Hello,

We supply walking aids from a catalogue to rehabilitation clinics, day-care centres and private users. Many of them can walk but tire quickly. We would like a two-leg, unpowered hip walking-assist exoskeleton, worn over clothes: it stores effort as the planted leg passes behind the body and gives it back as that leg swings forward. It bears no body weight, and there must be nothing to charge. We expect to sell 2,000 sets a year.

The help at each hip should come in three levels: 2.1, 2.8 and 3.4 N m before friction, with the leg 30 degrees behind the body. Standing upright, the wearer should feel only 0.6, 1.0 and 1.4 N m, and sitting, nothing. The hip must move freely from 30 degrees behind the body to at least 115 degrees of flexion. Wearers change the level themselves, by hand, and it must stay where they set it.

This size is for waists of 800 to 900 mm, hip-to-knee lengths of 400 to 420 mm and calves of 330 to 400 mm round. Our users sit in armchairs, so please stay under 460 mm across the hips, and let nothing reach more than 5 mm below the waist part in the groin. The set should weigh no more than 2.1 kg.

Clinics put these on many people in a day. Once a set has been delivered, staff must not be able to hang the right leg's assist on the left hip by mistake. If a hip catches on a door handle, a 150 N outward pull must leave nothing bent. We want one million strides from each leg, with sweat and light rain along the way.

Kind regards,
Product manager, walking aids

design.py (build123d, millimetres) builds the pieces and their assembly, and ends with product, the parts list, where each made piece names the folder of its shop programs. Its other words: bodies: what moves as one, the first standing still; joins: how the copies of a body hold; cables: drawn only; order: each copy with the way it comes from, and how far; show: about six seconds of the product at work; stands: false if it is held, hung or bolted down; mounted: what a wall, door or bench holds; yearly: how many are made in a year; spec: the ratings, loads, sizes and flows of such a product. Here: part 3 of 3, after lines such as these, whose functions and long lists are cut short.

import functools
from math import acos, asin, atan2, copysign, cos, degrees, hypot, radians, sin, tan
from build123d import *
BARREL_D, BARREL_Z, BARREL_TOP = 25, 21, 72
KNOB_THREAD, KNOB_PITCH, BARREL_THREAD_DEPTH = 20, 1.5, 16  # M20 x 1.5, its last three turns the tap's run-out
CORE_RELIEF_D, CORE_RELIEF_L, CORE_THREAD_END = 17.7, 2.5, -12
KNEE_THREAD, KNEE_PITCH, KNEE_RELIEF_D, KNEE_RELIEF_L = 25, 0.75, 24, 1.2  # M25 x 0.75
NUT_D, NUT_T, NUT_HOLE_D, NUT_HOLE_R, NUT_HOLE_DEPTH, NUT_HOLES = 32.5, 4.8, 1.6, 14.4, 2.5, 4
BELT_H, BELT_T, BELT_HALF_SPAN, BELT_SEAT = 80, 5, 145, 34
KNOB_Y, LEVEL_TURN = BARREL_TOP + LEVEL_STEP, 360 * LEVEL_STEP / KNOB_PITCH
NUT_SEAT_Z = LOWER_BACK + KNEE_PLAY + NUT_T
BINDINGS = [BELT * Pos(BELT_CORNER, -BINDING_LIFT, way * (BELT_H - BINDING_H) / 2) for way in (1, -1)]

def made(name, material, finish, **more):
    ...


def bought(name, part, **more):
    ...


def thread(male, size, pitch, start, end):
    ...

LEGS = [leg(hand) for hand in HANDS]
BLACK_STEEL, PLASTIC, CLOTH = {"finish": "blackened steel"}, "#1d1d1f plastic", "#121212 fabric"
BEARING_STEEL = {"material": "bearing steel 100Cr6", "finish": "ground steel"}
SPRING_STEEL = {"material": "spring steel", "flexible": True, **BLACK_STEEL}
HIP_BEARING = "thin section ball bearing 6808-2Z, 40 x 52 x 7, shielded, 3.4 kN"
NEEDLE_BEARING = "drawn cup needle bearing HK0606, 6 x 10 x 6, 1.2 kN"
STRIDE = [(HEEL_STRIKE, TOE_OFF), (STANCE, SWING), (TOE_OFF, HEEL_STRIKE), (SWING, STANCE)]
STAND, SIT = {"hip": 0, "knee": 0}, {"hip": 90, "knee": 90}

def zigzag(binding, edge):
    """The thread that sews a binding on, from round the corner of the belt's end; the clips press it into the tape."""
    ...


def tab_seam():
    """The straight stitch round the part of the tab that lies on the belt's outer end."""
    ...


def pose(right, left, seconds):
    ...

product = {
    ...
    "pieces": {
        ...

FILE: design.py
        **made("Hip pad", "foam", "black foam"),
        **made("Inner disc", "aluminium 6061-T6", "aluminium"),
        **made("Right cam", "case-hardening steel 16MnCr5", "blackened steel"),
        **made("Left cam", "case-hardening steel 16MnCr5", "blackened steel"),
        **made("Bearing keeper", "steel DC01", "blackened steel"),
        **made("Bearing spacer", "aluminium 6061-T6", "aluminium"),
        **made("Hip housing", "aluminium A380", "#1b1b1d paint",
               **thread(False, KNOB_THREAD, KNOB_PITCH, [0, BARREL_TOP, BARREL_Z], [0, BARREL_TOP - BARREL_THREAD_DEPTH, BARREL_Z])),
        **made("Hip axle", "aluminium 6061-T6", "aluminium"),
        **made("Centre cap", "aluminium 6061-T6", "aluminium"),
        **made("Hub cover", "ABS", PLASTIC),
        **made("Stem sleeve", "acetal (POM)", "white plastic"),
        **made("Nose liner", "acetal (POM)", "white plastic"),
        **made("Spring guide", "stainless steel 303", "stainless steel"),
        **made("Spring seat", "stainless steel 303", "stainless steel"),
        **made("Roller", "bearing steel 100Cr6", "ground steel"),
        **made("Roller pin", "bearing steel 100Cr6", "ground steel"),
        **made("Roller carrier", "steel C45", "blackened steel"),
        **made("Spring", "spring steel", "blackened steel"),
        **made("Click spring", "spring steel", "blackened steel"),
        **made("Knob core", "aluminium 6061-T6", "grey anodised aluminium",
               **thread(True, KNOB_THREAD, KNOB_PITCH, [0, 0, CORE_THREAD_END], [0, 0, -CORE_RELIEF_L])),
        **made("Knob grip", "PA6-GF30", PLASTIC),
        **made("Thigh rod", "aluminium 7075-T6", "black anodised"),
        **made("Hip clamp plate", "mild steel S235", "blackened steel"),  # black zinc
        **made("Knee clamp plate", "aluminium 5052-H32", "black anodised"),
        **made("Upper knee arm", "PA6-GF30", PLASTIC),
        **made("Lower knee arm", "PA6-GF30", PLASTIC),
        **made("Knee axle", "aluminium 6061-T6", "black anodised", inside="aluminium",
               **thread(True, KNEE_THREAD, KNEE_PITCH, [0, 0, NUT_SEAT_Z - NUT_T], [0, 0, NUT_SEAT_Z - KNEE_RELIEF_L])),
        **made("Knee nut", "aluminium 6061-T6", "black anodised", **thread(False, KNEE_THREAD, KNEE_PITCH, [0, 0, 0], [0, 0, NUT_T])),
        **made("Knee bush", "acetal (POM)", "black plastic"),
        **made("Knee washer", "acetal (POM)", "black plastic"),
        **made("Shin cuff", "PA6", PLASTIC),
        **made("Cuff nut", "mild steel S235", "zinc steel"),
        **made("Cuff pad", "foam", "black foam"),
        **made("Shin strap", "fabric", CLOTH),
        **made("Strap tab", "fabric", "#2e2e30 fabric"),
        **bought("Hip bearing outer", HIP_BEARING, grams=18.6, **BEARING_STEEL), **bought("Hip bearing inner", HIP_BEARING, grams=13.3, **BEARING_STEEL),
        **bought("Roller cup", NEEDLE_BEARING, grams=0.9, **BEARING_STEEL), **bought("Roller needles", NEEDLE_BEARING, grams=0.65, **BEARING_STEEL),
        **bought("Cam pin", "slotted spring pin ISO 8752 3 x 18, heavy duty, 6.32 kN", grams=0.59, **SPRING_STEEL),
        **bought("Disc pin", "slotted spring pin ISO 8752 3 x 8, heavy duty, 6.32 kN", grams=0.26, **SPRING_STEEL),
        **bought("Knob retainer", "slotted spring pin ISO 8752 3 x 18, heavy duty, 6.32 kN", grams=0.59, **SPRING_STEEL),
        **bought("Seat ball", "BALL 5"), **bought("Click ball", "BALL 4"), **bought("Sleeve screw", "ISO4026 M4x6"),
        **bought("Cam screw", "ISO10642 M4x10"), **bought("Disc screw", "ISO10642 M3x10"), **bought("Bracket screw", "ISO7380 M4x10"),
        **bought("Clip screw", "ISO7380 M4x6", **BLACK_STEEL),
        **bought("Hip rod screw", "ISO10642 M4x10", **BLACK_STEEL), **bought("Knee rod screw", "ISO10642 M3x10", **BLACK_STEEL),
        **bought("Cuff screw", "ISO7380 M5x14", **BLACK_STEEL),
        **bought("Cuff washer", "large washer ISO7093 M5, 15 x 1, black steel", material="mild steel S235", grams=1.2, **BLACK_STEEL),
        **bought("Cuff disc spring", "disc spring DIN 2093 A, 10 x 5.2 x 0.5, 325 N", grams=0.22, **SPRING_STEEL),
    },
    "bodies": {"waist": ["Belt-1"], **{name: copies for leg in LEGS for name, copies in leg["bodies"].items()}},
    # Hook patch and tab are sewn to the belt's outer end, and open from its inner lap by hook and loop; drawn shut
    "joins": [*([copy, "Belt-1", "sew"] for copy in ("Belt binding-1", "Belt binding-2", "Hook patch-1", "Belt tab-1", "Belt label-1")),
              *(join for leg in LEGS for join in leg["joins"])],
    **{key: [item for leg in LEGS for item in leg[key]] for key in ("joints", "stops", "followers", "springs")},
    # Patch and bindings are sewn on while the belt lies flat and open
    "order": [{"put": ["Belt-1"]}, {"put": ["Hook patch-1"], "from": [0, 0, 1], "travel": BELT_H},
              {"put": ["Belt binding-1"], "from": [0, 0, 1], "travel": 15}, {"put": ["Belt binding-2"], "from": [0, 0, -1], "travel": 15},
              {"put": ["Belt label-1"], "from": [0, -1, 0], "travel": 20},
              {"put": ["Belt tab-1"], "from": [0, -1, 0], "travel": 20}, *(step for leg in LEGS for step in leg["order"])],
    "cables": [*(zigzag(binding, edge) for binding, edge in zip(BINDINGS, (1, -1))), tab_seam()],
    "show": [{"move": {"right preload": LEVEL_TURN, "left preload": LEVEL_TURN}, "seconds": 0.8},
             *(pose(right, left, 0.45) for right, left in 2 * STRIDE), pose(STAND, STAND, 0.4), pose(SIT, SIT, 0.8), pose(STAND, STAND, 0.8)],
    "stands": False,
    "mounted": ["Belt-1"],  # worn round the waist
    "spec": {"grams": 1750},
}
